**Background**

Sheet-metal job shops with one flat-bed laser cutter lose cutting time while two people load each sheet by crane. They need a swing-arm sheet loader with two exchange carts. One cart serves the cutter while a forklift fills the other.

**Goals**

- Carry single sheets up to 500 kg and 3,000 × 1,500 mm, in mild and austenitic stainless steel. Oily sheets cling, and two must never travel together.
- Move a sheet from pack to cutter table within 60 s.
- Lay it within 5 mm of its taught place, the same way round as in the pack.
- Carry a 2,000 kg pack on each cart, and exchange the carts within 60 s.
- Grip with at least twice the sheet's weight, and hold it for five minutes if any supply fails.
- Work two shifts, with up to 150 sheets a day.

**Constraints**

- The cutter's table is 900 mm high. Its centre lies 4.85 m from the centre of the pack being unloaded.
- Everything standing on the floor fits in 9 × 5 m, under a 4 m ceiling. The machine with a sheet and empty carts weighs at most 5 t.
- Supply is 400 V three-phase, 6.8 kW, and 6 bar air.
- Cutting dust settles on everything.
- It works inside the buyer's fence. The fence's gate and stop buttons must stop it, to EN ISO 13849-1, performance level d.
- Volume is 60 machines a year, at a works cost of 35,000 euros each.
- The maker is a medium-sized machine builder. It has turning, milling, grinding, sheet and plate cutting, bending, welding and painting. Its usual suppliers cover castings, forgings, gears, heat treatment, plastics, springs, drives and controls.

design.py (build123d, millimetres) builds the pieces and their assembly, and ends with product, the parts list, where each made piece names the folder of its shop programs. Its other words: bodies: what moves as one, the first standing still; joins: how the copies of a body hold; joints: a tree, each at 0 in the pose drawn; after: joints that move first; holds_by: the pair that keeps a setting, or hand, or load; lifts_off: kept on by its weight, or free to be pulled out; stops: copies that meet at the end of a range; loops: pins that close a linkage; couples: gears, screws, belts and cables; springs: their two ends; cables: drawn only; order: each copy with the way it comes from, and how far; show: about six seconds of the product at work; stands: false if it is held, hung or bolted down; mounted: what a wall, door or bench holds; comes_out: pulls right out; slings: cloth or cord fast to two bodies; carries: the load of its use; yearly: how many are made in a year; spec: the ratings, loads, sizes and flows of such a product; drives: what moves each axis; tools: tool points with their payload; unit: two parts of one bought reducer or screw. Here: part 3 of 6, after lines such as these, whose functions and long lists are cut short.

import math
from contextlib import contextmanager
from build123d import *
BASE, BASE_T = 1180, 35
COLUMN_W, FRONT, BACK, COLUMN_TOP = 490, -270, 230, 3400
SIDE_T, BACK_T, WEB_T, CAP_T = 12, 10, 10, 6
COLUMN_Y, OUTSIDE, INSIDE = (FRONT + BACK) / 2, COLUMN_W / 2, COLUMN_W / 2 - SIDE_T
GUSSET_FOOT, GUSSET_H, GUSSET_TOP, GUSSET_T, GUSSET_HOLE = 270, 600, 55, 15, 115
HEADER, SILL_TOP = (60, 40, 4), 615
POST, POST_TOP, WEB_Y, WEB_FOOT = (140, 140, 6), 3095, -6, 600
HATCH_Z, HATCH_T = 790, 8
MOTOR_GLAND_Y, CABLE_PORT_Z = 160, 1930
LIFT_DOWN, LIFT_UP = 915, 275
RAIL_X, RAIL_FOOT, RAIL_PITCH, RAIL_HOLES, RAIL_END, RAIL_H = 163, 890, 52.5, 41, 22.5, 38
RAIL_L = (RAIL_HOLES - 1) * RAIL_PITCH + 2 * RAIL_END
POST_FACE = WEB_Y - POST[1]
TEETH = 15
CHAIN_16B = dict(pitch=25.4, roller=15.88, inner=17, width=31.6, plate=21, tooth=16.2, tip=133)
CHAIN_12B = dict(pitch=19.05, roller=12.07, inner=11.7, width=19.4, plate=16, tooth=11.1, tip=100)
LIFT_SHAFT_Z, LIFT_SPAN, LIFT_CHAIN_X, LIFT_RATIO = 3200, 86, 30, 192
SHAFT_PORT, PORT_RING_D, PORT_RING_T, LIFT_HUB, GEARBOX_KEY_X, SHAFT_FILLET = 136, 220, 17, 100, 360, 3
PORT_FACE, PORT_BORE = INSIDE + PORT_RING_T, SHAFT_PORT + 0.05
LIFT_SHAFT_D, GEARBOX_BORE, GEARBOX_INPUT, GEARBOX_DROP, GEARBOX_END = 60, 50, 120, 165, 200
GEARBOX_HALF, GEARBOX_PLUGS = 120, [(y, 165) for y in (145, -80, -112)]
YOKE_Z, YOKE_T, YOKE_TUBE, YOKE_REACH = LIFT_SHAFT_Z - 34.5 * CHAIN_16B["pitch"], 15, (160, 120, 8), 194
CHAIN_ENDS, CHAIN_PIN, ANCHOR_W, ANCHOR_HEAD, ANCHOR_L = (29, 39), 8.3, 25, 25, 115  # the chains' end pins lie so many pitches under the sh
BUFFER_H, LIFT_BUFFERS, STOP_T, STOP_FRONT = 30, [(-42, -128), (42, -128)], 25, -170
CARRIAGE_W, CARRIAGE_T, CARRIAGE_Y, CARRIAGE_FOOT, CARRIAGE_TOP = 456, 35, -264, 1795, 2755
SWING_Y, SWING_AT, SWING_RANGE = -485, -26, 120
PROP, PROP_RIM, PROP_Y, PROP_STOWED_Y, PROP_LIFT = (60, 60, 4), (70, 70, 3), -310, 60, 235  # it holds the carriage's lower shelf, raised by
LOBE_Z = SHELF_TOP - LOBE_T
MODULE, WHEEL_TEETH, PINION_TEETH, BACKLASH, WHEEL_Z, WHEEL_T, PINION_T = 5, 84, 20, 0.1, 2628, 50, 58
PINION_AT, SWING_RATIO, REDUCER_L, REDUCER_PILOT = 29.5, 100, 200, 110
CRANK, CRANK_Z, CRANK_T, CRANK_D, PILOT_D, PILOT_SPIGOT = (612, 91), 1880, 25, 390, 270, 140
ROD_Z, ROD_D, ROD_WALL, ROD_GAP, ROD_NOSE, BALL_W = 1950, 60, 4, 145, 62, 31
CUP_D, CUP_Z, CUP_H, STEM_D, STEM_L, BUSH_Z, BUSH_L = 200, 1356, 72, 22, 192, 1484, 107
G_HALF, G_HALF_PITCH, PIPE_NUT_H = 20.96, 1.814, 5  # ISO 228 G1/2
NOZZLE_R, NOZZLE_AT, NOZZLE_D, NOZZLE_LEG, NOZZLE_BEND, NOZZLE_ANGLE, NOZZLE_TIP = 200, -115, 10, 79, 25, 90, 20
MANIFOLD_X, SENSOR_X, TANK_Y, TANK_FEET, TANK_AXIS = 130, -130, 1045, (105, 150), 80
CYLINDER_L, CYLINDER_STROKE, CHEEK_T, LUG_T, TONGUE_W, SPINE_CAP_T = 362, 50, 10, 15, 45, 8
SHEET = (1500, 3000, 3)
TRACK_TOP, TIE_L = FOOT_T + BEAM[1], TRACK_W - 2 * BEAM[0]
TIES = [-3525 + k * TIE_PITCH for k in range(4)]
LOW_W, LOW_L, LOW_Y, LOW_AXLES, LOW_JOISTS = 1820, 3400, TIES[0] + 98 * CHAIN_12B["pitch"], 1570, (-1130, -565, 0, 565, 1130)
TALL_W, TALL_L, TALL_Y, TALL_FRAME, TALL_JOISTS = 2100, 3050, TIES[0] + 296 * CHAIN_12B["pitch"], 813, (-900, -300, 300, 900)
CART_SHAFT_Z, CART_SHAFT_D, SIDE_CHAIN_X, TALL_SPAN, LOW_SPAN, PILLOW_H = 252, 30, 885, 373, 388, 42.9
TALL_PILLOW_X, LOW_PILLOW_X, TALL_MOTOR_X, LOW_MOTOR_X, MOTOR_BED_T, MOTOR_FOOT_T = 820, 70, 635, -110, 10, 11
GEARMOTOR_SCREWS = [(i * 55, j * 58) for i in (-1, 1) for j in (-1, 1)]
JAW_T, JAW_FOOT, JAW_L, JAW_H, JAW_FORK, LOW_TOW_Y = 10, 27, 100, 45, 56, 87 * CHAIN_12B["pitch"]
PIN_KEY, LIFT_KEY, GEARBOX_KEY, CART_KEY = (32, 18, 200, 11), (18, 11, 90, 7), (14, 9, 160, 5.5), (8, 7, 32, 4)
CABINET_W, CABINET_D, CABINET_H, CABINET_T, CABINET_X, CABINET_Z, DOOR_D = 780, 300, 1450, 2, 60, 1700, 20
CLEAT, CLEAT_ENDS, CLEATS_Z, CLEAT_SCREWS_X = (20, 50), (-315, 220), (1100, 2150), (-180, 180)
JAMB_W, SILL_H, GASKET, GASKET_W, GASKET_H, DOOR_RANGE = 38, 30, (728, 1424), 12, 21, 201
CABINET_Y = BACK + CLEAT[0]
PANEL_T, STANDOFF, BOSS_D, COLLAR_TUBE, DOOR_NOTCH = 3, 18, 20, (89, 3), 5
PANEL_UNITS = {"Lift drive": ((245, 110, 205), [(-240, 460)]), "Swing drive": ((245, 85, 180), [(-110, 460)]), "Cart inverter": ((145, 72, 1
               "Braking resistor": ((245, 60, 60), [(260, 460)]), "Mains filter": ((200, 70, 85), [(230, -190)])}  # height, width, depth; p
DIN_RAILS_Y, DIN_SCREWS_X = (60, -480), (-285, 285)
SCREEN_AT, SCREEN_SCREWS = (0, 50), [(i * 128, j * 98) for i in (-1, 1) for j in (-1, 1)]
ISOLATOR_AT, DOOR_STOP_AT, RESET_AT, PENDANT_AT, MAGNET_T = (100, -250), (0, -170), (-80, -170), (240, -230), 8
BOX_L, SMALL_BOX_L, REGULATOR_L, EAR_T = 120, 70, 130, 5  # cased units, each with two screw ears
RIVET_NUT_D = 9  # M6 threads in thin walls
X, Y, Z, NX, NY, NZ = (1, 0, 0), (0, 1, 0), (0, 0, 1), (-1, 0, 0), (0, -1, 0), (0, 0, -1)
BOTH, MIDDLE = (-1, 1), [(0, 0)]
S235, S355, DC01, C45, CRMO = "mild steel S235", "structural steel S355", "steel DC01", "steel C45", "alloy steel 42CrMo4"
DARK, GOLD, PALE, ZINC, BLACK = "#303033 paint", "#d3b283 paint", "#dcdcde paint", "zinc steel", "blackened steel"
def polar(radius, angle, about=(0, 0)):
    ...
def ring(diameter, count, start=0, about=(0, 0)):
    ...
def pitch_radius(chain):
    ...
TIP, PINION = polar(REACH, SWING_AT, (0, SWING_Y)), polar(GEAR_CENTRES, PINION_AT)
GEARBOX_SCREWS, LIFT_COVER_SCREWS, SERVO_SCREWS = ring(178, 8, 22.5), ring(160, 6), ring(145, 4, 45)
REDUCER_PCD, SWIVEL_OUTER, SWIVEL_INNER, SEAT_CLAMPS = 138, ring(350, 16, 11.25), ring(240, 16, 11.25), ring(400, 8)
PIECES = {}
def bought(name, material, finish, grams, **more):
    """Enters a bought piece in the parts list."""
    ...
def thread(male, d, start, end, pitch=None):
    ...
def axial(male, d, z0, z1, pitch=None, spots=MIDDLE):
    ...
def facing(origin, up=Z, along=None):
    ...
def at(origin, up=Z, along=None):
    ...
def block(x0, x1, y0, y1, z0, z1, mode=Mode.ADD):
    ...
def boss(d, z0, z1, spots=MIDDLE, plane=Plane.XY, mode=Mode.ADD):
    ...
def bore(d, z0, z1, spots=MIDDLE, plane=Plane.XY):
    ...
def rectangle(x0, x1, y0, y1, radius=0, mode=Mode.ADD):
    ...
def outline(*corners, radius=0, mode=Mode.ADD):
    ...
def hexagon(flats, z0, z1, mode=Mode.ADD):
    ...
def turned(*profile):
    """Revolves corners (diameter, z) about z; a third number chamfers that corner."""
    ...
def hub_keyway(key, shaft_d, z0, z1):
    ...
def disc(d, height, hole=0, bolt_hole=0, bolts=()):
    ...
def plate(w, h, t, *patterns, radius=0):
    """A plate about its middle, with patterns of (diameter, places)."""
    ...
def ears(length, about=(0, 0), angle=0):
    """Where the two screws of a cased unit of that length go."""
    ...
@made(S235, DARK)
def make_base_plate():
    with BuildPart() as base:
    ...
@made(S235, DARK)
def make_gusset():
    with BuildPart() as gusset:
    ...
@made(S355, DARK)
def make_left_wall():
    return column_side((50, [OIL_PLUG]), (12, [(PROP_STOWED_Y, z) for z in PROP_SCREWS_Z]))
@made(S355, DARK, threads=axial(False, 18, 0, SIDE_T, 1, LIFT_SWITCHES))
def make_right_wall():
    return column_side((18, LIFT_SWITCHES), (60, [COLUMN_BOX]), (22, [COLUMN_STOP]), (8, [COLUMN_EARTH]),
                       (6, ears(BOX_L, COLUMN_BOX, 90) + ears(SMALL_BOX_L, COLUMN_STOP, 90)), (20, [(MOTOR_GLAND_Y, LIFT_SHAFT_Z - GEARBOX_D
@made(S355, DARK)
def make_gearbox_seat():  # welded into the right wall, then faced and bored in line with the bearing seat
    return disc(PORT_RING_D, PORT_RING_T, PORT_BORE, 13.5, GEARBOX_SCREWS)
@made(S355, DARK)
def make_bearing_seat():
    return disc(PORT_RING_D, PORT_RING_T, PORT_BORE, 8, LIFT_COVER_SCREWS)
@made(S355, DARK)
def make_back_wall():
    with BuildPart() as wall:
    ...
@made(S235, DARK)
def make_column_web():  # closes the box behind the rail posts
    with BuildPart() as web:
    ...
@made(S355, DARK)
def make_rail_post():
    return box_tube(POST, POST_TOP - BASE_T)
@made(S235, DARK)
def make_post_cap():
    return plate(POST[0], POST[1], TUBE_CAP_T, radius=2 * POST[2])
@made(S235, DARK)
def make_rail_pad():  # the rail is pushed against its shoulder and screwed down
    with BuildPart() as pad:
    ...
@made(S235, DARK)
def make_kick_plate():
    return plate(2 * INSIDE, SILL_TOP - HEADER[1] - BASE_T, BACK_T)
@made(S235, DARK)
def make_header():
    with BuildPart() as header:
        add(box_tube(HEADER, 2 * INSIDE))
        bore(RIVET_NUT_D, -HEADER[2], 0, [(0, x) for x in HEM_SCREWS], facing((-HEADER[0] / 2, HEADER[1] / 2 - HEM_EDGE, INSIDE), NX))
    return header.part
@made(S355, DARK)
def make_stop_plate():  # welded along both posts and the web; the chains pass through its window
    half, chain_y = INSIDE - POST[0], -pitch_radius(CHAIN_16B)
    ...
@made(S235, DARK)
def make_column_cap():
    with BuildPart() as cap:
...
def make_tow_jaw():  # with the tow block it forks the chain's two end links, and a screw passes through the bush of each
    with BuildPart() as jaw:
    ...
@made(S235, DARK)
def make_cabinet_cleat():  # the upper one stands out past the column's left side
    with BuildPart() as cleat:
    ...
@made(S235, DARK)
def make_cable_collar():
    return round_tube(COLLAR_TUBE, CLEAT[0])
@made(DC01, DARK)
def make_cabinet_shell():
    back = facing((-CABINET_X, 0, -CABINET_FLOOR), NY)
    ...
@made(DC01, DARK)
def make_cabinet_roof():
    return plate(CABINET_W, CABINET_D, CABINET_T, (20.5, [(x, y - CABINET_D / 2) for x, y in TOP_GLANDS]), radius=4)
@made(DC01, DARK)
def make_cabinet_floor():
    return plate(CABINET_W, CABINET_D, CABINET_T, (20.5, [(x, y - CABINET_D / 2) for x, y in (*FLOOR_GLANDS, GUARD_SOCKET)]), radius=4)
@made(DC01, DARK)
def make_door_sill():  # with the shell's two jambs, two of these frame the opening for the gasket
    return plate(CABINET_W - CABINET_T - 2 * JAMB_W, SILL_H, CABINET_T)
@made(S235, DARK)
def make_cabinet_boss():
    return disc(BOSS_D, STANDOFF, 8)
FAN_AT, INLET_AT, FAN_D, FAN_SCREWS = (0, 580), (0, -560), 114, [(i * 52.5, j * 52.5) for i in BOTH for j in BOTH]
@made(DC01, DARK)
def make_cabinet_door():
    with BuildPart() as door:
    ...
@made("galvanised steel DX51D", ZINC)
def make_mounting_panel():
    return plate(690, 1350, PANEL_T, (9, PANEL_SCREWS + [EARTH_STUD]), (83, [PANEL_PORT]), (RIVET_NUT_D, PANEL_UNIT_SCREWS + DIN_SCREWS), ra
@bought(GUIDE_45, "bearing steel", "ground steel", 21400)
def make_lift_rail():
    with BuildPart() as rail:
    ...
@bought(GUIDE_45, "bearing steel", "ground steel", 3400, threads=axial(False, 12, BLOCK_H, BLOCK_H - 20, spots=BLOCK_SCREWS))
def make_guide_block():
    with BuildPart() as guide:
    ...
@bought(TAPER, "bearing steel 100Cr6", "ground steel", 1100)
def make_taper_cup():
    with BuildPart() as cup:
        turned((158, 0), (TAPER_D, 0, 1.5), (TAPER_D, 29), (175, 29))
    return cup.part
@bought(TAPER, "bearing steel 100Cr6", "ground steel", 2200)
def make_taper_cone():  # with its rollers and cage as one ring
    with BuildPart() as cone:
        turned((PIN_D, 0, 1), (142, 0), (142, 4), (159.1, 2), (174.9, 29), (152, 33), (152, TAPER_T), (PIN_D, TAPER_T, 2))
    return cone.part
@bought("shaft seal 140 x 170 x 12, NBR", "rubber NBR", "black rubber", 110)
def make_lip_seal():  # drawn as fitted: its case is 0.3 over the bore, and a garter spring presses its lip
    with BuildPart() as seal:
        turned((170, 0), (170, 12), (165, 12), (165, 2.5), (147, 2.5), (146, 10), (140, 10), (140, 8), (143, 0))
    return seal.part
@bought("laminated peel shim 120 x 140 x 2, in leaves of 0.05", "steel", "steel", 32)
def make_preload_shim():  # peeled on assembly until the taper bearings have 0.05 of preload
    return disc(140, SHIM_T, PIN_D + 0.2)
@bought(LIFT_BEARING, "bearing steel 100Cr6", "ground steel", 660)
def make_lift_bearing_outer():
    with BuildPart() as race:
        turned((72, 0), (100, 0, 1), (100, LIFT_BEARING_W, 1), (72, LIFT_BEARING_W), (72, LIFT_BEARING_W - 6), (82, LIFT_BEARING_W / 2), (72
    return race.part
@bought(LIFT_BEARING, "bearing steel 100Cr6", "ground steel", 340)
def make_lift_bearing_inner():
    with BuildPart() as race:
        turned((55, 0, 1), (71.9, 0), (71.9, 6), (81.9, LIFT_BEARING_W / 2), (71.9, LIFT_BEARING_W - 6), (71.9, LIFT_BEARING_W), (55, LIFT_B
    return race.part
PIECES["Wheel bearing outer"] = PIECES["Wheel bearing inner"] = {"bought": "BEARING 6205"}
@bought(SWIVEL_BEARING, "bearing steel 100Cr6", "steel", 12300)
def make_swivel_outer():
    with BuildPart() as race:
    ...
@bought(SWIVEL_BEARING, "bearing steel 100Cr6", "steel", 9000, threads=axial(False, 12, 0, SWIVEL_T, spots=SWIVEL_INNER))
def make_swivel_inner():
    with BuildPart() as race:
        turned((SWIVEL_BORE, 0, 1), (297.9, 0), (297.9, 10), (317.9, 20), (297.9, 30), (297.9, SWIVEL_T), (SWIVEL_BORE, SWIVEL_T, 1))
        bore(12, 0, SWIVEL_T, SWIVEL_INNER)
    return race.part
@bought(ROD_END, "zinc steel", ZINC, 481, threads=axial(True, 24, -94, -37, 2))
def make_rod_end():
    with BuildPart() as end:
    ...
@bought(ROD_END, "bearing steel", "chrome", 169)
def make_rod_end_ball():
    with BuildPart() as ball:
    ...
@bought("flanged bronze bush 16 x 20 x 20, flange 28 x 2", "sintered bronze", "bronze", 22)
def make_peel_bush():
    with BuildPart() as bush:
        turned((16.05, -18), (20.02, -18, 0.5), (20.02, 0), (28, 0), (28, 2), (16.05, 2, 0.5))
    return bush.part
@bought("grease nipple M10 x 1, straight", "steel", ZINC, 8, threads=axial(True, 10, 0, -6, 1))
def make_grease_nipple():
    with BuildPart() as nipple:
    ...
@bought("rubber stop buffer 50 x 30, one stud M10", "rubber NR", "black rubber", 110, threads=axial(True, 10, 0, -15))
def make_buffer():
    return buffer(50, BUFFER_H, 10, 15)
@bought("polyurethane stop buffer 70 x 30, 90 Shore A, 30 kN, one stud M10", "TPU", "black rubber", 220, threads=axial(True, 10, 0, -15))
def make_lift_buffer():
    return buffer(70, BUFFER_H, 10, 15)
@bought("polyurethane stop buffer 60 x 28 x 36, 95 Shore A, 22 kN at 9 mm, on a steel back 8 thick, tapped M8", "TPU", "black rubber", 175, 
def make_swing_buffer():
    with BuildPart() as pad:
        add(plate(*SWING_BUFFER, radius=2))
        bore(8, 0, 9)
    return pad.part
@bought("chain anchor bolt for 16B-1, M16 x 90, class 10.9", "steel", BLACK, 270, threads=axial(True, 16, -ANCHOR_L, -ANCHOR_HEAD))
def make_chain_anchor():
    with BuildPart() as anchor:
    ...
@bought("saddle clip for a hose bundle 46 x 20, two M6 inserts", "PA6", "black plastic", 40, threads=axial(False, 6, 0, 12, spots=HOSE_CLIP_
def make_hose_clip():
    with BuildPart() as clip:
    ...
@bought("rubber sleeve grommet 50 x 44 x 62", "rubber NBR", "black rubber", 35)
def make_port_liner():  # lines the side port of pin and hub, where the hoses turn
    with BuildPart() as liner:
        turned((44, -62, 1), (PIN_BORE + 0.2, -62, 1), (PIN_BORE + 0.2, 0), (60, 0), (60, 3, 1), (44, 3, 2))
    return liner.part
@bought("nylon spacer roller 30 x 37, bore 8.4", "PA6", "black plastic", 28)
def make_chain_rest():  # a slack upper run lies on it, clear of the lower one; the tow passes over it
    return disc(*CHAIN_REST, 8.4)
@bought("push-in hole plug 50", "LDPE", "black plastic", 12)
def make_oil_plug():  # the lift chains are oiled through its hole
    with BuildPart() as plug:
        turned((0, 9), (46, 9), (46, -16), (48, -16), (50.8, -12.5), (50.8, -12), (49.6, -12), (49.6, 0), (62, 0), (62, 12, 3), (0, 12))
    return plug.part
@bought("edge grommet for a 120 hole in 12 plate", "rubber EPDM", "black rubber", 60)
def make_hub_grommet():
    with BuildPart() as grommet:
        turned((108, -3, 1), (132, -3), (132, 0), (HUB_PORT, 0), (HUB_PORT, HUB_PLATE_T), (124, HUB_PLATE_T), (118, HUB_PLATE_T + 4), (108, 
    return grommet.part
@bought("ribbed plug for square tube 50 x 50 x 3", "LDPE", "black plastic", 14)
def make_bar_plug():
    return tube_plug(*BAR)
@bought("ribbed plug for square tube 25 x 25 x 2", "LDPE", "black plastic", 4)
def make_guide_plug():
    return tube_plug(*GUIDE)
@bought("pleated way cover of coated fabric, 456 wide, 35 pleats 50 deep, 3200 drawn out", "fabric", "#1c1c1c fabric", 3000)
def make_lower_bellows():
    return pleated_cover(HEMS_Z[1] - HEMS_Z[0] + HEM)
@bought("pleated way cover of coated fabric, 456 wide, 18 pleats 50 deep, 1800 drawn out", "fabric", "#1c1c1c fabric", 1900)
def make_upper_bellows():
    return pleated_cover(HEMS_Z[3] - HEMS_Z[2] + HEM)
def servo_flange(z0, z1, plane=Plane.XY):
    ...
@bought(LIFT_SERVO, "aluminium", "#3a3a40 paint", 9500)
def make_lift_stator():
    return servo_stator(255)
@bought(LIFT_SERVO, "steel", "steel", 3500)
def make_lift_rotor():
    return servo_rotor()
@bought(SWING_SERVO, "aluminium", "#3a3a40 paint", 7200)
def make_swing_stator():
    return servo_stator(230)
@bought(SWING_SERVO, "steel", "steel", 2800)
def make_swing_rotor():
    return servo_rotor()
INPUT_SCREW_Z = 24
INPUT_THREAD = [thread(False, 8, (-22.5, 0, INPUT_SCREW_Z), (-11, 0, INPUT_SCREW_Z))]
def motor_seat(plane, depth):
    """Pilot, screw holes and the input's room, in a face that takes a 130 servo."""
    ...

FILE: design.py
def gear_input(length):
    with BuildPart() as hub:
        boss(45, 7, length)
        bore(22, 7, 56)
        block(0, 13.8, -3, 3, 7, 56, Mode.SUBTRACT)
        bore(8, 0, 23, plane=facing((0, 0, INPUT_SCREW_Z), NX))
    return hub.part


LIFT_GEARBOX = "helical-bevel gearbox 192:1, 1450 N m, hollow shaft 50, servo input"


@bought(LIFT_GEARBOX, "cast iron", DARK, 46000, threads=axial(False, 12, 0, 22, spots=GEARBOX_SCREWS)
        + [thread(False, 8, (x, -GEARBOX_DROP, GEARBOX_INPUT + z), (x, 16 - GEARBOX_DROP, GEARBOX_INPUT + z)) for x, z in SERVO_SCREWS]
        + [thread(False, 12, (-GEARBOX_HALF, *spot), (12 - GEARBOX_HALF, *spot), 1.5) for spot in GEARBOX_PLUGS])
def make_gearbox_case():
    seat = facing((0, -GEARBOX_DROP, GEARBOX_INPUT), NY)
    with BuildPart() as case:
        with BuildSketch():
            rectangle(-GEARBOX_HALF, GEARBOX_HALF, -140, 195, 18)
        extrude(amount=GEARBOX_END - 20)
        block(-GEARBOX_HALF, GEARBOX_HALF, 160, 195, 100, GEARBOX_END)  # cast feet
        block(-GEARBOX_HALF, GEARBOX_HALF, -140, -120, 100, GEARBOX_END)
        boss(200, 100, GEARBOX_END - 5)
        boss(SHAFT_PORT, -10, 0)
        boss(115, -30, 0, plane=seat)
        servo_flange(-18, 0, seat)
        bore(70.1, -10, GEARBOX_END)
        bore(204, GEARBOX_INPUT - 15.1, GEARBOX_INPUT + 15.1)
        bore(12, 0, 22, GEARBOX_SCREWS)
        bore(12, -GEARBOX_HALF, 12 - GEARBOX_HALF, GEARBOX_PLUGS, Plane.YZ)
        motor_seat(seat, 70)
    return case.part


@bought("oil plug M12 x 1.5 with collar and hexagon head, DIN 910", "steel", ZINC, 20, threads=axial(True, 12, 0, -10, 1.5))
def make_gearbox_plug():  # filler, level and drain
    with BuildPart() as plug:
        turned((0, -10), (12, -10, 1), (12, 0), (17, 0), (17, 3), (0, 3))
        hexagon(13, 3, 9)
    return plug.part


@bought(LIFT_GEARBOX, "steel", "steel", 10000)
def make_gearbox_output():
    with BuildPart() as output:
        boss(70, -5, GEARBOX_END)
        boss(200, GEARBOX_INPUT - 15, GEARBOX_INPUT + 15)
        bore(50, -5, GEARBOX_END)
        chamfer([e for e in output.edges().filter_by(GeomType.CIRCLE) if e.radius < 26], SHAFT_FILLET)
        hub_keyway(GEARBOX_KEY, 50, -5, GEARBOX_END)
    return output.part

@bought(LIFT_GEARBOX, "steel", "steel", 560, threads=INPUT_THREAD)
def make_gearbox_input():
    return gear_input(GEARBOX_DROP - 100.1)


SWING_REDUCER = "planetary reducer 160, 100:1, 700 N m, backlash 5 arcmin, shaft 40, servo input"
PINION_Z = WHEEL_Z - (PINION_T - WHEEL_T) / 2


@bought(SWING_REDUCER, "steel", BLACK, 16000, threads=axial(False, 12, 0, -20, spots=ring(REDUCER_PCD, 4, 45)) + axial(False, 8, -REDUCER_L, 16 - REDUCER_L, spots=SERVO_SCREWS))
def make_reducer_case():
    with BuildPart() as case:
        turned((0, -REDUCER_L), (125, -REDUCER_L), (125, -150), (160, -150, 3), (160, 0, 1), (REDUCER_PILOT - 0.04, 0), (REDUCER_PILOT - 0.04, 8, 1), (0, 8))
        servo_flange(-REDUCER_L, 18 - REDUCER_L)
        bore(55.1, -60, 8)
        bore(112, -130.1, -49.9)
        bore(12, -20, 0, ring(REDUCER_PCD, 4, 45))
        motor_seat(facing((0, 0, -REDUCER_L), NZ), 75)
    return case.part


REDUCER_TIP = PINION_Z + PINION_T - LOBE_Z - 1


@bought(SWING_REDUCER, "steel", "steel", 5500, threads=axial(False, 16, REDUCER_TIP, REDUCER_TIP - 36))
def make_reducer_output():
    shoulder = PINION_Z - LOBE_Z
    with BuildPart() as output:
        turned((0, -130), (110, -130), (110, -50), (55, -50), (55, shoulder), (39.98, shoulder), (39.98, REDUCER_TIP, 1), (16, REDUCER_TIP), (16, REDUCER_TIP - 36), (0, REDUCER_TIP - 36))
        block(15, 23, -6, 6, shoulder + 3, shoulder + 53)  # key
    return output.part


@bought(SWING_REDUCER, "steel", "steel", 630, threads=INPUT_THREAD)
def make_reducer_input():
    return gear_input(REDUCER_L - 130.2)


CART_MOTOR = "worm gear motor 400 V 0.75 kW with spring brake, 40:1, 35 rpm, 145 N m, hollow shaft 30"


@bought(CART_MOTOR, "aluminium", DARK, 19000)
def make_cart_motor():  # its output lies along z, its foot toward -y
    foot, worm = TRACK_TOP + MOTOR_BED_T - CART_SHAFT_Z, facing((0, 63, 0), X)
    with BuildPart() as motor:
        boss(132, -45, 45)
        boss(80, -53, 53)
        block(-70, 70, foot, foot + MOTOR_FOOT_T, -66, 66)
        block(-45, 45, foot, 0, -40, 40)
        block(-70, 72, 25, 102, -40, 40)
        boss(120, 72, 100, plane=worm)
        boss(146, 100, 300, plane=worm)
        with Locations(*[worm.location * Rot(0, 0, 30 * k + 15) * Pos(0, 0, 200) for k in range(6)]):
            Box(160, 4, 170)  # cooling fins
        boss(158, 300, 400, plane=worm)  # cowl over brake and fan
        block(130, 225, 20, 106, 60, 115)  # terminal box
        bore(45.1, -53, 53)
        bore(102, -15.1, 15.1)
        bore(9, 0, MOTOR_FOOT_T, [(y, x) for x, y in GEARMOTOR_SCREWS], facing((0, foot, 0), Y))
    return motor.part


@bought(CART_MOTOR, "steel", "steel", 1800)
def make_cart_motor_output():
    with BuildPart() as output:
        boss(45, -56, 56)
        boss(100, -15, 15)
        bore(CART_SHAFT_D + 0.02, -56, 56)
        hub_keyway(CART_KEY, CART_SHAFT_D, -56, 56)
    return output.part


PILLOW = "cast pillow block ball bearing, size 206 for shaft 30, set screw lock"
PILLOW_SCREW = (0, -17.2)


@bought(PILLOW, "cast iron", DARK, 1160)
def make_pillow_block():
    axis = facing((0, 0, PILLOW_H), Y)
    with BuildPart() as housing:
        add(plate(165, 48, 17, radius=12))
        boss(82.2, -13.5, 13.5, plane=axis)
        block(-38, 38, -13, 13, 0, PILLOW_H)
        bore(39.8, -24, 24, plane=axis)
        bore(48.1, -5.05, 5.05, plane=axis)
        bore(14, 0, 17, PILLOW_BOLTS)
    return housing.part


@bought(PILLOW, "bearing steel 100Cr6", "steel", 140, threads=[thread(False, 6, (*PILLOW_SCREW, PILLOW_H + 19.85), (*PILLOW_SCREW, PILLOW_H + 15))])
def make_pillow_ring():
    axis = facing((0, 0, PILLOW_H), Y)
    with BuildPart() as race:
        boss(39.7, -22.2, 15.9, plane=axis)
        boss(48, -5, 5, plane=axis)
        bore(CART_SHAFT_D + 0.02, -24, 24, plane=axis)
        bore(6, PILLOW_H, PILLOW_H + 21, [PILLOW_SCREW])
    return race.part


def sprocket_teeth(chain):
    """A tooth gap lies on +x."""
    r, seat = pitch_radius(chain), chain["roller"] * 0.505
    with BuildSketch() as gap:
        with Locations((r, 0)):
            Circle(seat)
        flank = polar(seat, 115, (r, 0))
        tip = polar(2 * seat, 25, flank)
        outline((flank[0], -flank[1]), (tip[0], -tip[1]), tip, flank)
    with BuildSketch() as teeth:
        Circle(chain["tip"] / 2)
        with PolarLocations(0, TEETH):
            add(gap.sketch, mode=Mode.SUBTRACT)
    extrude(teeth.sketch, amount=chain["tooth"] / 2, both=True)


def sprocket(chain, hub, length, shaft_d, key, screw):
    with BuildPart() as wheel:
        sprocket_teeth(chain)
        boss(hub, 0, length - chain["tooth"] / 2)
        bore(shaft_d + 0.02, -length, length)
        chamfer([e for e in wheel.edges().filter_by(GeomType.CIRCLE) if abs(2 * e.radius - shaft_d) < 0.1], 1)
        hub_keyway(key, shaft_d, -length, length)
        bore(screw, 0, hub / 2, plane=facing((0, 0, length / 2), X))
    return wheel.part


@bought("sprocket 16B-1, 15 teeth, hub 94 x 100, bore 60, keyway 18 in line with a gap", "steel C45", "steel", 3600, threads=[thread(False, 10, (47, 0, LIFT_HUB / 2), (34.3, 0, LIFT_HUB / 2))])
def make_lift_sprocket():
    return sprocket(CHAIN_16B, 94, LIFT_HUB, 60, LIFT_KEY, 10)


@bought("sprocket 12B-1, 15 teeth, bore 30, keyway 8", "steel C45", BLACK, 1032, threads=[thread(False, 6, (34.5, 0, CART_HUB / 2), (18.3, 0, CART_HUB / 2))])
def make_cart_sprocket():
    return sprocket(CHAIN_12B, 69, CART_HUB, CART_SHAFT_D, CART_KEY, 6)


def idler(chain):
    with BuildPart() as wheel:
        sprocket_teeth(chain)
        bore(30.1, -10, 10)
        bore(38.1, -3.05, 3.05)
    return wheel.part


def idler_race():
    with BuildPart() as race:
        boss(30, -20, 20)
        boss(38, -3, 3)
        bore(20.05, -20, 20)
    return race.part


LIFT_IDLER, CART_IDLER = "idler sprocket 16B-1, 15 teeth, on a ball bearing, bore 20", "idler sprocket 12B-1, 15 teeth, on a ball bearing, bore 20"


@bought(LIFT_IDLER, "steel C45", "steel", 1300)
def make_lift_idler():
    return idler(CHAIN_16B)


@bought(LIFT_IDLER, "bearing steel", "steel", 140)
def make_lift_idler_race():
    return idler_race()


@bought(CART_IDLER, "steel C45", BLACK, 480)
def make_cart_idler():
    return idler(CHAIN_12B)


@bought(CART_IDLER, "bearing steel", "steel", 140)
def make_cart_idler_race():
    return idler_race()


def roller_chain(chain, span, drawn, cart_y=None):
    """A loop round sprockets at the origin and span pitches along x. The plates run on as two bands, and rollers more than drawn pitches from a sprocket as a bar"""
    p, r = chain["pitch"], pitch_radius(chain)
    length = span * p
    rollers = [(k * p, r) for k in range(span + 1)] + [((k + 0.5) * p, -r) for k in range(span)]
    rollers += [polar(r, 90 + way * k * 360 / TEETH, (x, 0)) for x, way in ((0, 1), (length, -1)) for k in range(1, TEETH // 2 + 1)]
    with BuildPart() as loop:
        with BuildSketch(Plane.XY.offset(chain["inner"] / 2), Plane.XY.offset(-chain["width"] / 2)):
            with Locations((length / 2, 0)):
                SlotCenterToCenter(length, 2 * r + chain["plate"])
                SlotCenterToCenter(length, 2 * r - chain["plate"], mode=Mode.SUBTRACT)
        extrude(amount=(chain["width"] - chain["inner"]) / 2)
        boss(chain["roller"], -chain["inner"] / 2, chain["inner"] / 2, [s for s in rollers if min(s[0], length - s[0]) <= drawn * p])
        with Locations((length / 2, r), (length / 2, -r)):
            Box(length - 2 * (drawn + 1) * p, chain["roller"], chain["inner"])
        if cart_y:
            bore(5.75, -20, 20, [(cart_y - TIES[0] + i * p, r) for i in BOTH])  # the bushes of its two end links
    return loop.part


@bought(f"roller chain 16B-1, {2 * LIFT_SPAN + TEETH + CHAIN_ENDS[0] - CHAIN_ENDS[1]} pitches with a press-fit connecting link at each end, one of a matched pair", "steel", BLACK, 12100)
def make_lift_chain():  # an open length, pinned to an anchor above the yoke and one below it
    p, r, reach = CHAIN_16B["pitch"], pitch_radius(CHAIN_16B), CHAIN_16B["plate"] / 2
    head, tail = (k * p for k in CHAIN_ENDS)
    with BuildPart() as chain:
        add(roller_chain(CHAIN_16B, LIFT_SPAN, 41))
        block(head + reach, tail - reach, r - p, r + p, -p, p, Mode.SUBTRACT)
        block(head - p + reach, tail + p - reach, r - p, r + p, -ANCHOR_W / 2 - 0.2, ANCHOR_W / 2 + 0.2, Mode.SUBTRACT)
        boss(CHAIN_PIN, -20.5, 20.5, [(head, r), (tail, r)])  # ISO 606 connecting pins
    return chain.part


@bought(f"roller chain 12B-1, {2 * TALL_SPAN + TEETH - 2} pitches", "steel", BLACK, 16700)
def make_side_chain():
    return roller_chain(CHAIN_12B, TALL_SPAN, 12, TALL_Y)


@bought(f"roller chain 12B-1, {2 * LOW_SPAN + TEETH - 2} pitches", "steel", BLACK, 17300)
def make_middle_chain():
    return roller_chain(CHAIN_12B, LOW_SPAN, 12, LOW_Y + LOW_TOW_Y)


def parallel_key(key):
    with BuildPart() as bar:
        with BuildSketch(Plane.YZ):
            SlotOverall(key[2], key[0], rotation=90)
        extrude(amount=key[1])
    return bar.part


@bought("parallel key DIN6885 A 32 x 18 x 200", C45, "steel", 870)
def make_pin_key():
    return parallel_key(PIN_KEY)


@bought("parallel key DIN6885 A 18 x 11 x 90", C45, "steel", 134)
def make_lift_key():
    return parallel_key(LIFT_KEY)


@bought("parallel key DIN6885 A 14 x 9 x 160", C45, "steel", 155)
def make_gearbox_key():
    return parallel_key(GEARBOX_KEY)


@bought("parallel key DIN6885 A 8 x 7 x 32", C45, "steel", 13)
def make_cart_key():
    return parallel_key(CART_KEY)


# ---------------------------------------------------------------- Bought: air and vacuum

@bought("vacuum cup 200 mm, nitrile on a metal back, ball joint, G1/2 female, 1880 N at -0.6 bar", "aluminium", "black rubber", 1300, threads=axial(False, G_HALF, CUP_H, CUP_H - 14, G_HALF_PITCH))
def make_vacuum_cup():  # its ball joint tilts 15 degrees; drawn as one piece
    with BuildPart() as cup:
        with BuildSketch(Plane.XZ):
            with BuildLine():
                Polyline((21, 58), (21, CUP_H), (G_HALF / 2, CUP_H), (G_HALF / 2, CUP_H - 14), (5, CUP_H - 14), (5, 12), (72, 12), (94, 0), (CUP_D / 2, 0), (CUP_D / 2, 2), (84, 16))
                ThreePointArc((84, 16), (60, 45), (21, 58))
            make_face()
        revolve(axis=Axis.Z)
    return cup.part


VALVE_PORT = (24, 59)


@bought("shut-off valve G1/2 female with swivel push-in elbow 10", "brass", "nickel", 130, threads=axial(False, G_HALF, 0, 14, G_HALF_PITCH))
def make_cup_valve():  # open; it is shut by hand on cups that a small sheet leaves bare
    port = facing((0, 0, VALVE_PORT[1]), X)
    with BuildPart() as valve:
        hexagon(26, 0, 18)
        turned((0, 18), (22, 18), (22, 42), (17, 45), (17, 68, 2), (0, 68))
        boss(16, 0, VALVE_PORT[0], plane=port)
        boss(7, 0, 17, plane=facing((0, 0, 31), NX))
        block(-22, -16, -4, 4, 18, 44)  # T handle
        bore(G_HALF, 0, 14)
        bore(8, 0, VALVE_PORT[1] + 6)
        bore(10, 0, VALVE_PORT[0], plane=port)
    return valve.part


@bought("push-in reducing union, tube 10 to hose 6", "PBT-GF30", "black plastic", 10)
def make_nozzle_union():
    with BuildPart() as union:
        turned((NOZZLE_D, -18), (17, -18, 1), (17, 2), (12, 5), (12, 20, 1), (4, 20), (4, 0), (NOZZLE_D, 0))
    return union.part


def cased(length, width, height):
    """A case along x, with a screw ear at each end."""
    add(plate(length + 36, min(width, 30), EAR_T, (6.6, ears(length)), radius=4))
    add(plate(length, width, height, radius=4))


@bought("vacuum manifold, three push-in outlets 10, with check valve, 24 V zone valve, vacuum switch and piloted blow-off port 6", "aluminium", "black anodised aluminium", 320)
def make_zone_manifold():
    with BuildPart() as manifold:
        cased(SMALL_BOX_L, 36, 40)
    return manifold.part


@bought("vacuum reservoir 10 l with check valve and distributor", "steel", "#8a8a8e paint", 6000)
def make_reservoir():
    with BuildPart() as tank:
        boss(150, -290, 290, plane=facing((0, 0, TANK_AXIS), Y))
        fillet(tank.edges().filter_by(GeomType.CIRCLE), 50)
        for y in (-TANK_FEET[1], TANK_FEET[1]):
            block(-120, 120, y - 20, y + 20, 0, 4)
            block(-45, 45, y - 20, y + 20, 0, 25)
        block(60, 100, -100, 100, 45, 115)  # distributor
        bore(9, 0, 4, [(i * TANK_FEET[0], j * TANK_FEET[1]) for i in BOTH for j in BOTH])
    return tank.part


@bought("valve terminal 24 V 7 W: 5/2 for peeling, 3/2 for the nozzles, two monitored 3/2 in series for release", "aluminium", "black anodised aluminium", 1050)
def make_valve_terminal():
    with BuildPart() as terminal:
        cased(BOX_L, 70, 35)
        for x in (-42, -14, 14, 42):
            block(x - 12, x + 12, -35, 35, 35, 65)
    return terminal.part


@bought("multi-stage vacuum ejector with 24 V 2 W supply valve and silencer, 6 bar", "aluminium", "aluminium", 900)
def make_ejector():
    with BuildPart() as ejector:
        cased(BOX_L, 60, 70)
        boss(40, 70, 130, [(-30, 0)])
    return ejector.part


@bought("air filter-regulator G1/2 with gauge, pressure switch and 24 V 2 W dump valve", "aluminium", "grey paint", 1500)
def make_air_regulator():
    with BuildPart() as unit:
        cased(REGULATOR_L, 60, 70)
        boss(50, -130, 80, plane=facing((-25, 0, 38), Y))  # bowl and knob
        boss(42, 70, 90, [(-25, 0)])
    return unit.part


@bought("inline vacuum filter, hose 16", "PC", "grey plastic", 500)
def make_vacuum_filter():
    with BuildPart() as unit:
        cased(BOX_L, 70, 50)
        boss(64, 50, 150)
    return unit.part


CYLINDER = "ISO 15552 air cylinder 63 x 50 with rear eye, 1680 N pull at 6 bar"


@bought(CYLINDER, "aluminium", "#4a4a4e paint", 1750)
def make_peel_cylinder():
    with BuildPart() as barrel:
        for z, long, size in ((20, 52, 75), (72, 91, 69), (163, 40, 75)):
            with BuildSketch(Plane.XY.offset(z)):
                RectangleRounded(size, size, 9)
            extrude(amount=long)
        boss(45, 203, 230)
        boss(32, -19.8, 19.8, plane=Plane.YZ)
        block(-19.8, 19.8, -16, 16, 0, 20)
        bore(16.05, -20, 20, plane=Plane.YZ)
        bore(63, 80, 100 + CYLINDER_STROKE)
        bore(20.1, 100, 230)
    return barrel.part


@bought(CYLINDER, "steel C45", "chrome", 545, threads=axial(True, 16, 290, 322, 1.5))
def make_peel_piston():
    with BuildPart() as piston:
        turned((0, 130), (62.9, 130), (62.9, 150), (20, 150), (20, 290), (16, 290), (16, 322), (0, 322))
    return piston.part


@bought("piston rod eye M16 x 1.5 female, bore 16", "steel", ZINC, 220, threads=axial(False, 16, -64, -36, 1.5))
def make_piston_eye():
    with BuildPart() as eye:
        boss(42, -7.5, 7.5, plane=Plane.YZ)
        boss(24, -10.5, 10.5, plane=Plane.YZ)
        turned((16, -64), (24, -64), (24, -30), (14, -18), (0, -18), (0, -36), (16, -36))
        bore(16.05, -11, 11, plane=Plane.YZ)
    return eye.part


@bought("steel sheet 3000 x 1500 x 3", "steel", "#8f8d90 paint", 106000, prop=True)
def make_sheet():
    return plate(*SHEET)


# ---------------------------------------------------------------- Bought: electrics

@bought("junction box 120 x 70 x 70 with keyed sockets and bulkhead unions", "aluminium", DARK, 650)
def make_junction_box():
    with BuildPart() as box:
        cased(BOX_L, 70, 62)
        block(-58, 58, -33, 33, 62, 70)
    return box.part


SWITCH_L = 75


@bought("inductive proximity switch M18 x 1, 24 V PNP, 8 mm", "brass", "nickel", 70, threads=axial(True, 18, 0, 65, 1))
def make_proximity_switch():  # its face lies on z = 0
    with BuildPart() as switch:
        turned((0, 0), (18, 0, 0.5), (18, 65), (12, 65), (12, SWITCH_L), (0, SWITCH_L))
    return switch.part


@bought("laser distance sensor M18 x 1, 24 V, 20 to 1000 mm, repeats to 1 mm, 4 to 20 mA and a limit output", "brass", "nickel", 80, threads=axial(True, 18, 0, 65, 1))
def make_distance_switch():  # a cart slows 300 before its station and creeps in; the tall one's is 405 from here
    return make_proximity_switch()


@bought("inductive proximity switch M18 x 1, 24 V PNP, 8 mm, on a second frequency", "brass", "nickel", 70, threads=axial(True, 18, 0, 65, 1))
def make_second_switch():  # the second slow-down switch at each end; its frequency keeps it from disturbing its neighbour
    return make_proximity_switch()


@bought("double-sheet sensor on a sprung holder M18 x 1 with contact switch, 24 V", "steel", BLACK, 350, threads=axial(True, 18, 120, 195, 1))
def make_sheet_sensor():  # its plunger gives 30 and stops the lift on the stack; drawn as one piece
    with BuildPart() as sensor:
        turned((0, 0), (36, 0, 1), (36, 45, 2), (12, 45), (12, 120), (18, 120), (18, 195), (0, 195))
    return sensor.part


def panel_unit(name):
    length, width, depth = PANEL_UNITS[name][0]
    with BuildPart() as unit:
        cased(length, width, depth - 6)
        block(length / 2 - 60, length / 2 - 10, 8 - width / 2, width / 2 - 8, 0, depth)
    return unit.part


@bought("servo drive 400 V 3 kW, 12 A, 28 A peak, safe torque off, safe brake output", "PC-ABS V0", "dark grey plastic", 3400)
def make_lift_drive():
    return panel_unit("Lift drive")


@bought("servo drive 400 V 2 kW, 8 A, 20 A peak, safe torque off, safely limited speed, safe brake output", "PC-ABS V0", "dark grey plastic", 2700)
def make_swing_drive():
    return panel_unit("Swing drive")


@bought("inverter 400 V 0.75 kW, 2.5 A, safe torque off, brake output", "PC-ABS V0", "dark grey plastic", 1200)
def make_cart_inverter():
    return panel_unit("Cart inverter")


@bought("braking resistor 50 ohm, 500 W, with thermal switch", "aluminium", "aluminium", 1500)
def make_braking_resistor():
    return panel_unit("Braking resistor")


@bought("three-phase mains filter 400 V 20 A", "steel", ZINC, 1300)
def make_mains_filter():
    return panel_unit("Mains filter")


@bought("top-hat rail EN 60715, 35 x 7.5 x 600", "steel", ZINC, 200)
def make_din_rail():
    with BuildPart() as rail:
        block(-300, 300, -13.5, 13.5, 0, 7.5)
        block(-300, 300, -17.5, 17.5, 6.5, 7.5)
        block(-300, 300, -12.5, 12.5, 1, 7.5, Mode.SUBTRACT)
        bore(6.6, 0, 1, [(x, 0) for x in DIN_SCREWS_X])
    return rail.part


def rail_unit(width, height, depth):
    """A unit whose foot clips over the 35 mm top-hat rail."""
    with BuildPart() as unit:
        block(-width / 2, width / 2, -height / 2, height / 2, 3, depth - 15)
        block(-width / 2, width / 2, -22, 22, 3, depth)
        with BuildSketch(Plane.YZ) as foot:
            barb = [(18, 3), (16.9, 6), (16.9, 6.5), (17.5, 6.5), (17.5, 7.5)]
            outline(*barb, *[(-y, z) for y, z in reversed(barb)])
        extrude(foot.sketch, amount=width, both=True, mode=Mode.SUBTRACT)
    return unit.part


@bought("PLC 24 V 12 W, 24 inputs, 4 analogue inputs, 16 outputs, Ethernet and drive bus", "PC-ABS V0", "grey plastic", 600)
def make_controller():
    return rail_unit(150, 100, 95)


@bought("configurable two-channel safety relay 24 V, 24 safe inputs, 8 safe outputs", "PC-ABS V0", "yellow plastic", 200)
def make_safety_relay():
    return rail_unit(45, 100, 120)


@bought("rail power supply 400 V to 24 V 240 W", "aluminium", "aluminium", 1000)
def make_power_supply():
    return rail_unit(63, 100, 125)


@bought("contactor 400 V 25 A, coil 24 V", "PA6-GF30 V0", "grey plastic", 450)
def make_contactor():
    return rail_unit(45, 100, 100)


@bought("circuit breaker 400 V, three poles, C20", "PA6-GF30 V0", "white plastic", 350)
def make_breaker():
    return rail_unit(54, 100, 90)


@bought("circuit breaker 400 V, three poles, C10", "PA6-GF30 V0", "white plastic", 350)
def make_branch_breaker():
    return make_breaker()


@bought("electronic fuse block 24 V, eight ways of 2 A", "PA6-GF30 V0", "grey plastic", 160)
def make_fuse_block():
    return rail_unit(36, 100, 100)


@bought("row of rail terminals 4 mm2 with earth terminals", "PA6-GF30 V0", "grey plastic", 700)
def make_terminals():
    return rail_unit(556, 60, 70)


@bought("earth stud M8 with captive toothed lock washer and ring lug", "brass", "brass", 15, threads=axial(True, 8, 0, -10))
def make_earth_stud():
    with BuildPart() as stud:
        turned((0, -10), (8, -10, 0.5), (8, 0), (16, 0), (16, 3), (0, 3))
        hexagon(13, 3, 8)
        block(0, 18, -2.5, 2.5, 1, 5)
    return stud.part


@bought("touch screen 10 inch, 24 V 10 W", "PC-ABS V0", "black plastic", 1100)
def make_touch_screen():
    with BuildPart() as screen:
        add(plate(272, 212, 6, (4.5, SCREEN_SCREWS), radius=6))
        block(-116, 116, -86, 86, -36, 0)
        block(-110, 110, -66, 66, 5, 6, Mode.SUBTRACT)
    return screen.part


@bought("cabinet fan 120 x 25, 24 V 4 W", "PBT-GF30 V0", "black plastic", 160)
def make_cabinet_fan():
    with BuildPart() as fan:
        add(plate(120, 120, 25, (4.5, FAN_SCREWS), (FAN_D, MIDDLE), radius=6))
        boss(44, 2, 25)
        with Locations((0, 0, 23)), PolarLocations(0, 3, angular_range=180):
            Box(117, 6, 4)
    return fan.part


FILTER_FOOT = 5


@bought("cabinet air filter 150 x 150, louvre with G3 mat and seal, IP54", "ABS V0", "dark grey plastic", 150)
def make_cabinet_filter():  # its mat lies behind the louvre and isn't drawn
    with BuildPart() as louvre:
        add(plate(150, 150, 18, (4.5, FAN_SCREWS), radius=6))
        bore(FAN_D, 0, 14)
        bore(10, FILTER_FOOT, 18, FAN_SCREWS)
        with Locations((0, 0, 16)), GridLocations(0, 12, 1, 8):
            Box(88, 7, 6, mode=Mode.SUBTRACT)
    return louvre.part


@bought("self-adhesive hollow EPDM door gasket 12 x 21, 4.3 m", "rubber EPDM", "black rubber", 420)
def make_door_gasket():  # at its free height; the door screws squeeze it to 18
    with BuildPart() as gasket:
        with BuildSketch():
            RectangleRounded(*GASKET, GASKET_W + 3)
            RectangleRounded(GASKET[0] - 2 * GASKET_W, GASKET[1] - 2 * GASKET_W, 3, mode=Mode.SUBTRACT)
        extrude(amount=GASKET_H / 2, both=True)
    return gasket.part


@bought("slit multi-cable grommet 84 x 20", "rubber EPDM", "black rubber", 110)
def make_collar_grommet():  # keeps the column's dust out of the cabinet
    with BuildPart() as grommet:
        turned((0, 0), (84, 0, 1), (84, CLEAT[0], 1), (0, CLEAT[0]))
        for cable, spot in COLLAR_WAYS:
            bore(CABLES[cable]["d"] + 0.2, 0, CLEAT[0], [spot])
    return grommet.part


@bought("emergency stop button 22 mm, mushroom 40, two break contacts", "PA6", "red plastic", 70, threads=axial(True, 22, 0, -14, 1))
def make_stop_button():
    with BuildPart() as button:
        turned((0, -50), (21, -50), (21, -14), (22, -14), (22, 0), (30, 0), (30, 16), (40, 18), (40, 32, 4), (0, 32))
    return button.part


@bought("emergency stop station, mushroom 40, two break contacts", "PC", "yellow plastic", 220)
def make_stop_station():
    with BuildPart() as station:
        cased(SMALL_BOX_L, 70, 52)
        turned((0, 52), (30, 52), (30, 64), (40, 66), (40, 80, 4), (0, 80))
    return station.part


@bought("reset push button 22 mm, one make contact", "PA6", "blue plastic", 45, threads=axial(True, 22, 0, -14, 1))
def make_reset_button():
    with BuildPart() as button:
        turned((0, -50), (21, -50), (21, -14), (22, -14), (22, 0), (30, 0), (30, 12, 2), (0, 12))
    return button.part


PENDANT = (110, 200, 45)


@bought("teach pendant 24 V with jog keys, enabling switch and emergency stop, 10 m lead", "PC-ABS V0", "yellow plastic", 700, threads=axial(False, 6, 0, 10))
def make_pendant():
    with BuildPart() as pendant:
        add(plate(*PENDANT, radius=15))
        boss(40, PENDANT[2], PENDANT[2] + 25, [(0, 65)])
        boss(18, PENDANT[2], PENDANT[2] + 3, [(i * 22, y) for i in BOTH for y in (15, -15, -45, -75)])
        bore(6, 0, 10)
    return pendant.part


@bought("ferrite pot magnet 40 x 8 with M6 stud, 120 N", "ferrite magnet", ZINC, 55, threads=axial(True, 6, MAGNET_T, MAGNET_T + 8))
def make_pendant_magnet():
    with BuildPart() as magnet:
        turned((0, 0), (40, 0), (40, MAGNET_T, 1), (6, MAGNET_T), (6, MAGNET_T + 8, 0.5), (0, MAGNET_T + 8))
    return magnet.part


@bought("keyed 12-pole panel socket M20 x 1.5, 24 V, for the guard circuit", "brass", "nickel", 60, threads=axial(True, 20, 0, -10, 1.5))
def make_guard_socket():
    with BuildPart() as socket:
        turned((0, -10), (20, -10), (20, 0), (23, 0), (23, 26, 1), (18, 26), (18, 12), (0, 12))
        hexagon(25, 0, 5)
    return socket.part


ISOLATOR = "main switch 400 V 32 A, three poles, with door interlock"
ISOLATOR_SHAFT = CABINET_D + DOOR_D - CABINET_T - STANDOFF - PANEL_T


@bought(ISOLATOR + ": handle", "PA6", "red plastic", 70, threads=axial(True, 22, 0, -14, 1))
def make_isolator_handle():
    with BuildPart() as handle:
        add(plate(66, 66, 8, radius=6))
        boss(22, -14, 0)
        boss(50, 8, 20)
        block(-7, 7, -28, 28, 8, 36)
        block(-4, 4, -4, 4, -14, 2, Mode.SUBTRACT)  # the coupling lets the shaft go only when it is switched off
    return handle.part


@bought(ISOLATOR + ": contact block and shaft", "PA6-GF30 V0", "grey plastic", 260)
def make_isolator():
    with BuildPart() as switch:
        cased(SMALL_BOX_L, 56, 60)
        block(-3, 3, -3, 3, 60, ISOLATOR_SHAFT)
    return switch.part


@bought("signal tower 24 V 5 W with sounder, pole M20 x 1.5", "PC", "#e4e4e4 plastic", 400, threads=axial(True, 20, 0, -12, 1.5))
def make_beacon():
    with BuildPart() as beacon:
        turned((0, -12), (20, -12), (20, 0), (34, 0), (34, 8), (18, 10), (18, 150), (40, 155), (40, 360, 4), (0, 360))
    return beacon.part


@bought("cable gland M20 x 1.5, for cable to 14", "PA6", "black plastic", 14, threads=axial(True, 20, 0, -10, 1.5))
def make_gland():
    with BuildPart() as gland:
        turned((0, -10), (20, -10), (20, 0), (23, 0), (23, 24, 3), (0, 24))
        hexagon(24, 0, 5)
        bore(14, -10, 24)
    return gland.part


@bought("weld-on lift-off hinge 16 x 120, pin half", "steel", DARK, 190)
def make_hinge_pin():
    with BuildPart() as hinge:
        turned((0, -60), (16, -60, 4), (16, 0), (7.9, 0), (7.9, 25, 1), (0, 25))
        block(-8, 0, -30, 0, -55, 0)
    return hinge.part


@bought("weld-on lift-off hinge 16 x 120, socket half", "steel", DARK, 110)
def make_hinge_socket():
    with BuildPart() as hinge:
        turned((0, 0), (16, 0), (16, 60, 4), (0, 60))
        block(-8, 0, 0, 14, 0, 55)
        bore(8, 0, 27)
    return hinge.part


# ---------------------------------------------------------------- Fasteners

FLATS = {4: 7, 8: 13, 12: 18, 16: 24, 20: 30, 24: 36}


def make_cap_screw(d, length):
    head = {4: 7, 5: 8.5, 6: 10, 8: 13, 10: 16}.get(d, 1.5 * d)
    with BuildPart() as screw:
        turned((0, -length), (d, -length, 0.5), (d, 0), (head, 0), (head, d, d / 10), (0, d))
        hexagon({4: 3, 5: 4, 6: 5}.get(d, d - 2), 0.45 * d, d, Mode.SUBTRACT)
    return screw.part


def make_button_screw(d, length):
    with BuildPart() as screw:
        with BuildSketch(Plane.XZ):
            with BuildLine():
                Polyline((0.42 * d, 0.55 * d), (0, 0.55 * d), (0, -length), (d / 2, -length), (d / 2, 0), (0.875 * d, 0), (0.875 * d, 0.08 * d))
                RadiusArc((0.875 * d, 0.08 * d), (0.42 * d, 0.55 * d), -d)
            make_face()
        revolve(axis=Axis.Z)
        hexagon(d / 2 + 1, 0.2 * d, d, Mode.SUBTRACT)
    return screw.part


def make_hex_bolt(d, length):
    with BuildPart() as bolt:
        turned((0, -length), (d, -length, 0.6), (d, 0), (0, 0))
        hexagon(FLATS[d], 0, 0.625 * d)
    return bolt.part


def make_nut(d, height, flats=None):
    with BuildPart() as nut:
        hexagon(flats or FLATS[d], 0, height)
        bore(d, 0, height)
    return nut.part

def standard(name):
    """Enters a part that its standard describes."""
    def enter(make):
        PIECES[make.__name__.removeprefix("make_").replace("_", " ").capitalize()] = {"bought": name}
        return make
    return enter


@standard("ISO4032 M24")
def make_anchor_nut():
    return make_nut(24, 21.5)


@standard("ISO7089 M24")
def make_anchor_washer():
    return disc(44, 4, 25)


@standard("ISO4032 M20")
def make_axle_nut():
    return make_nut(20, 18)


@standard("ISO4035 M20")
def make_jack_nut():
    return make_nut(20, 10)


@standard("ISO7089 M20")
def make_axle_washer():
    return disc(37, 3, 21)


@standard("ISO4032 M8")
def make_earth_nut():
    return make_nut(8, 6.8)


@standard("ISO4032 M4")
def make_door_nut():
    return make_nut(4, 3.2)


@bought("blind rivet nut M6, knurled, flush head, 9 x 15", "steel", ZINC, 4, threads=axial(False, 6, -7, -15))
def make_rivet_nut():  # setting it raises a bulge behind the wall
    with BuildPart() as nut:
        turned((7, 0), (RIVET_NUT_D, 0), (RIVET_NUT_D, -15, 0.5), (6, -15), (6, -7), (7, -7))
    return nut.part


@standard("ISO4032 M16")
def make_plain_nut():
    return make_nut(16, 14.8)


@bought("hexagon flange nut M16, ISO 4161, class 10", "steel", ZINC, 50, threads=axial(False, 16, 0, 16))
def make_flange_nut():
    with BuildPart() as nut:
        hexagon(FLATS[16], 0, 16)
        turned((0, 0), (34.5, 0), (34.5, 2.4), (22, 5), (0, 5))
        bore(16, 0, 16)
    return nut.part


@standard("ISO7089 M16")
def make_plain_washer():
    return disc(30, 3, 17)


@standard("ISO4035 M24x2")
def make_thin_nut():
    return make_nut(24, 12)


@standard("ISO4035 M16x1.5")
def make_piston_nut():
    return make_nut(16, 8)


@standard("ISO7040 M12")
def make_pivot_nut():
    with BuildPart() as nut:
        hexagon(18, 0, 10.8)
        boss(17, 10.8, 14.4)
        bore(12, 0, 14.4)
    return nut.part


@standard("ISO2338 12x30")
def make_hub_dowel():
    with BuildPart() as dowel:
        turned((0, 0), (12, 0, 1.2), (12, 30, 1.2), (0, 30))
    return dowel.part


@standard("ISO2338 12x50")
def make_wheel_dowel():
    with BuildPart() as dowel:
        turned((0, 0), (12, 0, 1.2), (12, 50, 1.2), (0, 50))
    return dowel.part


@bought("shoulder screw 16 x 70, M12, ISO 7379, 12.9", "steel", BLACK, 160, threads=axial(True, 12, -70, -88))
def make_pivot_screw():
    with BuildPart() as screw:
        turned((0, -88), (12, -88, 1), (12, -70), (15.97, -70, 0.5), (15.97, 0), (24, 0), (24, 11, 1), (0, 11))
        hexagon(8, 5, 11, Mode.SUBTRACT)
    return screw.part


@bought("hex lock nut G1/2, 32 across flats, 5 high", "brass", "nickel", 23, threads=axial(False, G_HALF, 0, PIPE_NUT_H, G_HALF_PITCH))
def make_stem_nut():
    return make_nut(G_HALF, PIPE_NUT_H, 32)


@bought("hex lock nut M30 x 1.5, 38 across flats, 8 high", "steel", ZINC, 34, threads=axial(False, 30, 0, 8, 1.5))
def make_bush_nut():
    return make_nut(30, 8, 38)


@bought("hex lock nut M18 x 1, 24 across flats, 4 high", "brass", "nickel", 8, threads=axial(False, 18, 0, 4, 1))
def make_switch_nut():
    return make_nut(18, 4, 24)


@bought("hex lock nut M10 x 1, 14 across flats, 3 high", "steel", ZINC, 3, threads=axial(False, 10, 0, 3, 1))
def make_nipple_nut():
    return make_nut(10, 3, 14)


@bought("gland lock nut M20 x 1.5", "brass", "nickel", 8, threads=axial(False, 20, 0, 5, 1.5))
def make_gland_nut():
    return make_nut(20, 5, 26)


@bought("button lock nut M22 x 1", "brass", "nickel", 9, threads=axial(False, 22, 0, 5, 1))
def make_button_nut():
    return make_nut(22, 5, 27)


@bought("resin anchor stud M24", "steel", ZINC, 260, threads=axial(True, 24, 0, 72))
def make_column_anchor():  # drawn without the grout, for which it stands 35 further out of the floor
    return disc(24, 72)


@bought("resin anchor stud M16", "steel", ZINC, 70, threads=axial(True, 16, 0, 44))
def make_track_anchor():  # drawn without the packs, for which it stands 35 further out of the floor
    return disc(16, 44)


def make_set_screw(d, length):
    with BuildPart() as screw:
        turned((0, -length), (d, -length, 0.6), (d, 0), (0, 0))
        hexagon(d / 2, -0.4 * length, 0, Mode.SUBTRACT)
    return screw.part


# ---------------------------------------------------------------- Where each copy goes, in the order of assembly
# Cap screws are of class 12.9, bolts of 8.8; all threads outside the cabinet and the covers are set with medium threadlocker.

PLACES, BODIES, JOINS = {}, {"frame": []}, []
BENCH = [{"frame": Location(), "body": "frame", "steps": []}]


def heading(frame, way):
    return [round(v, 6) + 0.0 for v in (frame * Pos(*way)).position - frame.position]


def point(frame, *place):
    return [round(v, 3) for v in (frame * Pos(*place)).position]


def enter(piece, place, body=None):
    PLACES.setdefault(piece, []).append(BENCH[-1]["frame"] * place)
    name = f"{piece}-{len(PLACES[piece])}"
    BODIES.setdefault(body or BENCH[-1]["body"], []).append(name)
    return name


def fit(piece, places, way=Z, travel=150, body=None, step=None, **joins):
    """Puts copies in. way: where each comes from, in its own coordinates. A join names one partner, a tuple of partners, or a list of these, copy by copy."""
    places, names, moves = places if isinstance(places, list) else [places], [], {}
    for k, place in enumerate(places):
        names.append(enter(piece, place, body))
        moves.setdefault(tuple(heading(PLACES[piece][-1], way)), []).append(names[-1])
        for kind, partners in joins.items():
            partners = partners[k * len(partners) // len(places)] if isinstance(partners, list) else partners
            JOINS.extend([names[-1], other, kind] for other in ([partners] if isinstance(partners, str) else partners))
    BENCH[-1]["steps"] += [{"put": copies, **(step or {"from": list(move), "travel": travel})} for move, copies in moves.items()]
    return names if len(names) > 1 else names[0]


def fit_unit(parts, way=Z, travel=150):
    """Puts the parts (piece, place, body) of a bought unit in together."""
    names = [enter(*part) for part in parts]
    BENCH[-1]["steps"].append({"put": names, "from": heading(PLACES[parts[0][0]][-1], way), "travel": travel})
    return names


SCREW_STANDARDS = {"Cap screw": "ISO4762", "Button screw": "ISO7380", "Hex bolt": "ISO4017", "Set screw": "ISO4026"}


def screws(d, length, faces, spots=MIDDLE, z=0, up=Z, kind="Cap screw", body=None, travel=None, step=None):
    """A screw at each spot of each face, its head bearing at z and looking up."""
    piece = f"{kind} M{d}x{length}"
    PIECES[piece] = {"bought": f"{SCREW_STANDARDS[kind]} M{d}x{length}", "finish": BLACK}
    return fit(piece, [face * at((x, y, z), up) for face in (faces if isinstance(faces, list) else [faces]) for x, y in spots], Z, travel or length + 5, body, step)


def rivet_nuts(face, spots, wall):
    fit("Rivet nut", [face * Pos(*spot) for spot in spots], travel=20, crimp=wall)


@contextmanager
def bench(name=None, way=Z, travel=1000, frame=None, body=None, step=None):
    """Work in another frame or on another body. With a name it is built aside, and then comes in from way, in that frame."""
    BENCH.append({"frame": BENCH[-1]["frame"] if frame is None else frame, "body": body or BENCH[-1]["body"], "steps": []})
    yield
    done = BENCH.pop()
    move = step or {"from": heading(done["frame"], way), "travel": travel}
    BENCH[-1]["steps"] += [{"group": name, "steps": done["steps"]}, {"put": ["@" + name], **move}] if name else done["steps"]


def sideways(i):
    return (i, 0, 0)


SWING = Pos(0, SWING_Y)
ARM = SWING * Rot(0, 0, SWING_AT)
HEAD, TRACK = Pos(*TIP), Pos(TIP[0], 0)
TIE_ROD = SWING * Pos(*CRANK, ROD_Z) * Rot(0, 0, SWING_AT)
GEARBOX = at((PORT_FACE, 0, LIFT_SHAFT_Z), X)
LIFT_MOTOR = GEARBOX * at((0, -GEARBOX_DROP, GEARBOX_INPUT), Y)
REDUCER = SWING * Pos(*PINION, LOBE_Z) * Rot(0, 0, SWING_AT)
SWING_MOTOR = REDUCER * Pos(0, 0, -REDUCER_L)
HATCH = at((0, BACK, HATCH_Z), Y, NX)
PANEL = at((CABINET_X, CABINET_Y + CABINET_T + STANDOFF, CABINET_Z), Y, NX)
DOOR = at((CABINET_X, CABINET_Y + CABINET_D + DOOR_D, CABINET_Z), Y, NX)

# The column: MAG fillet welds throughout, painted after welding
base = fit("Base plate", Pos(0, COLUMN_Y))
posts = fit("Rail post", [Pos(i * RAIL_X, WEB_Y - POST[1] / 2, BASE_T) for i in BOTH], weld=base)
fit("Post cap", [Pos(i * RAIL_X, WEB_Y - POST[1] / 2, POST_TOP) for i in BOTH], weld=posts)
fit("Rail pad", [at((-RAIL_X, POST_FACE, RAIL_FOOT), NY, Z), at((RAIL_X, POST_FACE, RAIL_FOOT + RAIL_L), NY, NZ)], weld=posts)
web = fit("Column web", at((0, WEB_Y + WEB_T, 0), NY), NZ, weld=tuple(posts))
lift_stops = [at((0, 0, YOKE_Z + i * (travel + YOKE_TUBE[1] / 2 + BUFFER_H + STOP_T)), (0, 0, -i), sideways(-i)) for i, travel in ((-1, LIFT_DOWN), (1, LIFT_UP))]
fit("Stop plate", lift_stops, NY, 200, weld=(*posts, web))
walls = (fit("Left wall", at((-OUTSIDE, 0, 0), X), NZ, 400, weld=(base, web, posts[0])), fit("Right wall", at((INSIDE, 0, 0), X), Z, 400, weld=(base, web, posts[1])))
for i, piece, wall in zip(BOTH, ("Bearing seat", "Gearbox seat"), walls):
    fit(piece, at((i * INSIDE, 0, LIFT_SHAFT_Z), sideways(i)), weld=wall)
back_wall = fit("Back wall", at((0, BACK, 0), NY), NZ, 400, weld=(base, *walls))
header_y = CARRIAGE_Y + HEADER[0] / 2
headers = fit("Header", [at((-INSIDE, header_y, SILL_TOP - HEADER[1] / 2), X), at((INSIDE, header_y, COLUMN_TOP - HEADER[1] / 2), NX)], NX, 400, weld=walls)
fit("Kick plate", at((0, CARRIAGE_Y + BACK_T, (BASE_T + SILL_TOP - HEADER[1]) / 2), NY), Z, 400, weld=(base, *walls))
gusset_ys = (FRONT + GUSSET_T, BACK - GUSSET_T)
for i, wall in zip(BOTH, walls):
    feet = [Pos(i * OUTSIDE, y) * Rot(0, 0, 90 - 90 * i) for y in gusset_ys] + [Pos(i * (OUTSIDE - GUSSET_T / 2), y) * Rot(0, 0, turn) for y, turn in ((FRONT, -90), (BACK, 90))]
    fit("Gusset", [foot * at((0, GUSSET_T / 2, BASE_T), NY) for foot in feet], X, 400, weld=(base, wall))
fit("Cabinet cleat", [at((0, BACK, z), Y, sideways(i)) for i, z in zip(BOTH, CLEATS_Z)], weld=back_wall)
cable_collar = fit("Cable collar", at((0, BACK, CABLE_PORT_Z), Y), weld=back_wall)
fit("Prop rim", Pos(0, PROP_Y, BASE_T), weld=base)
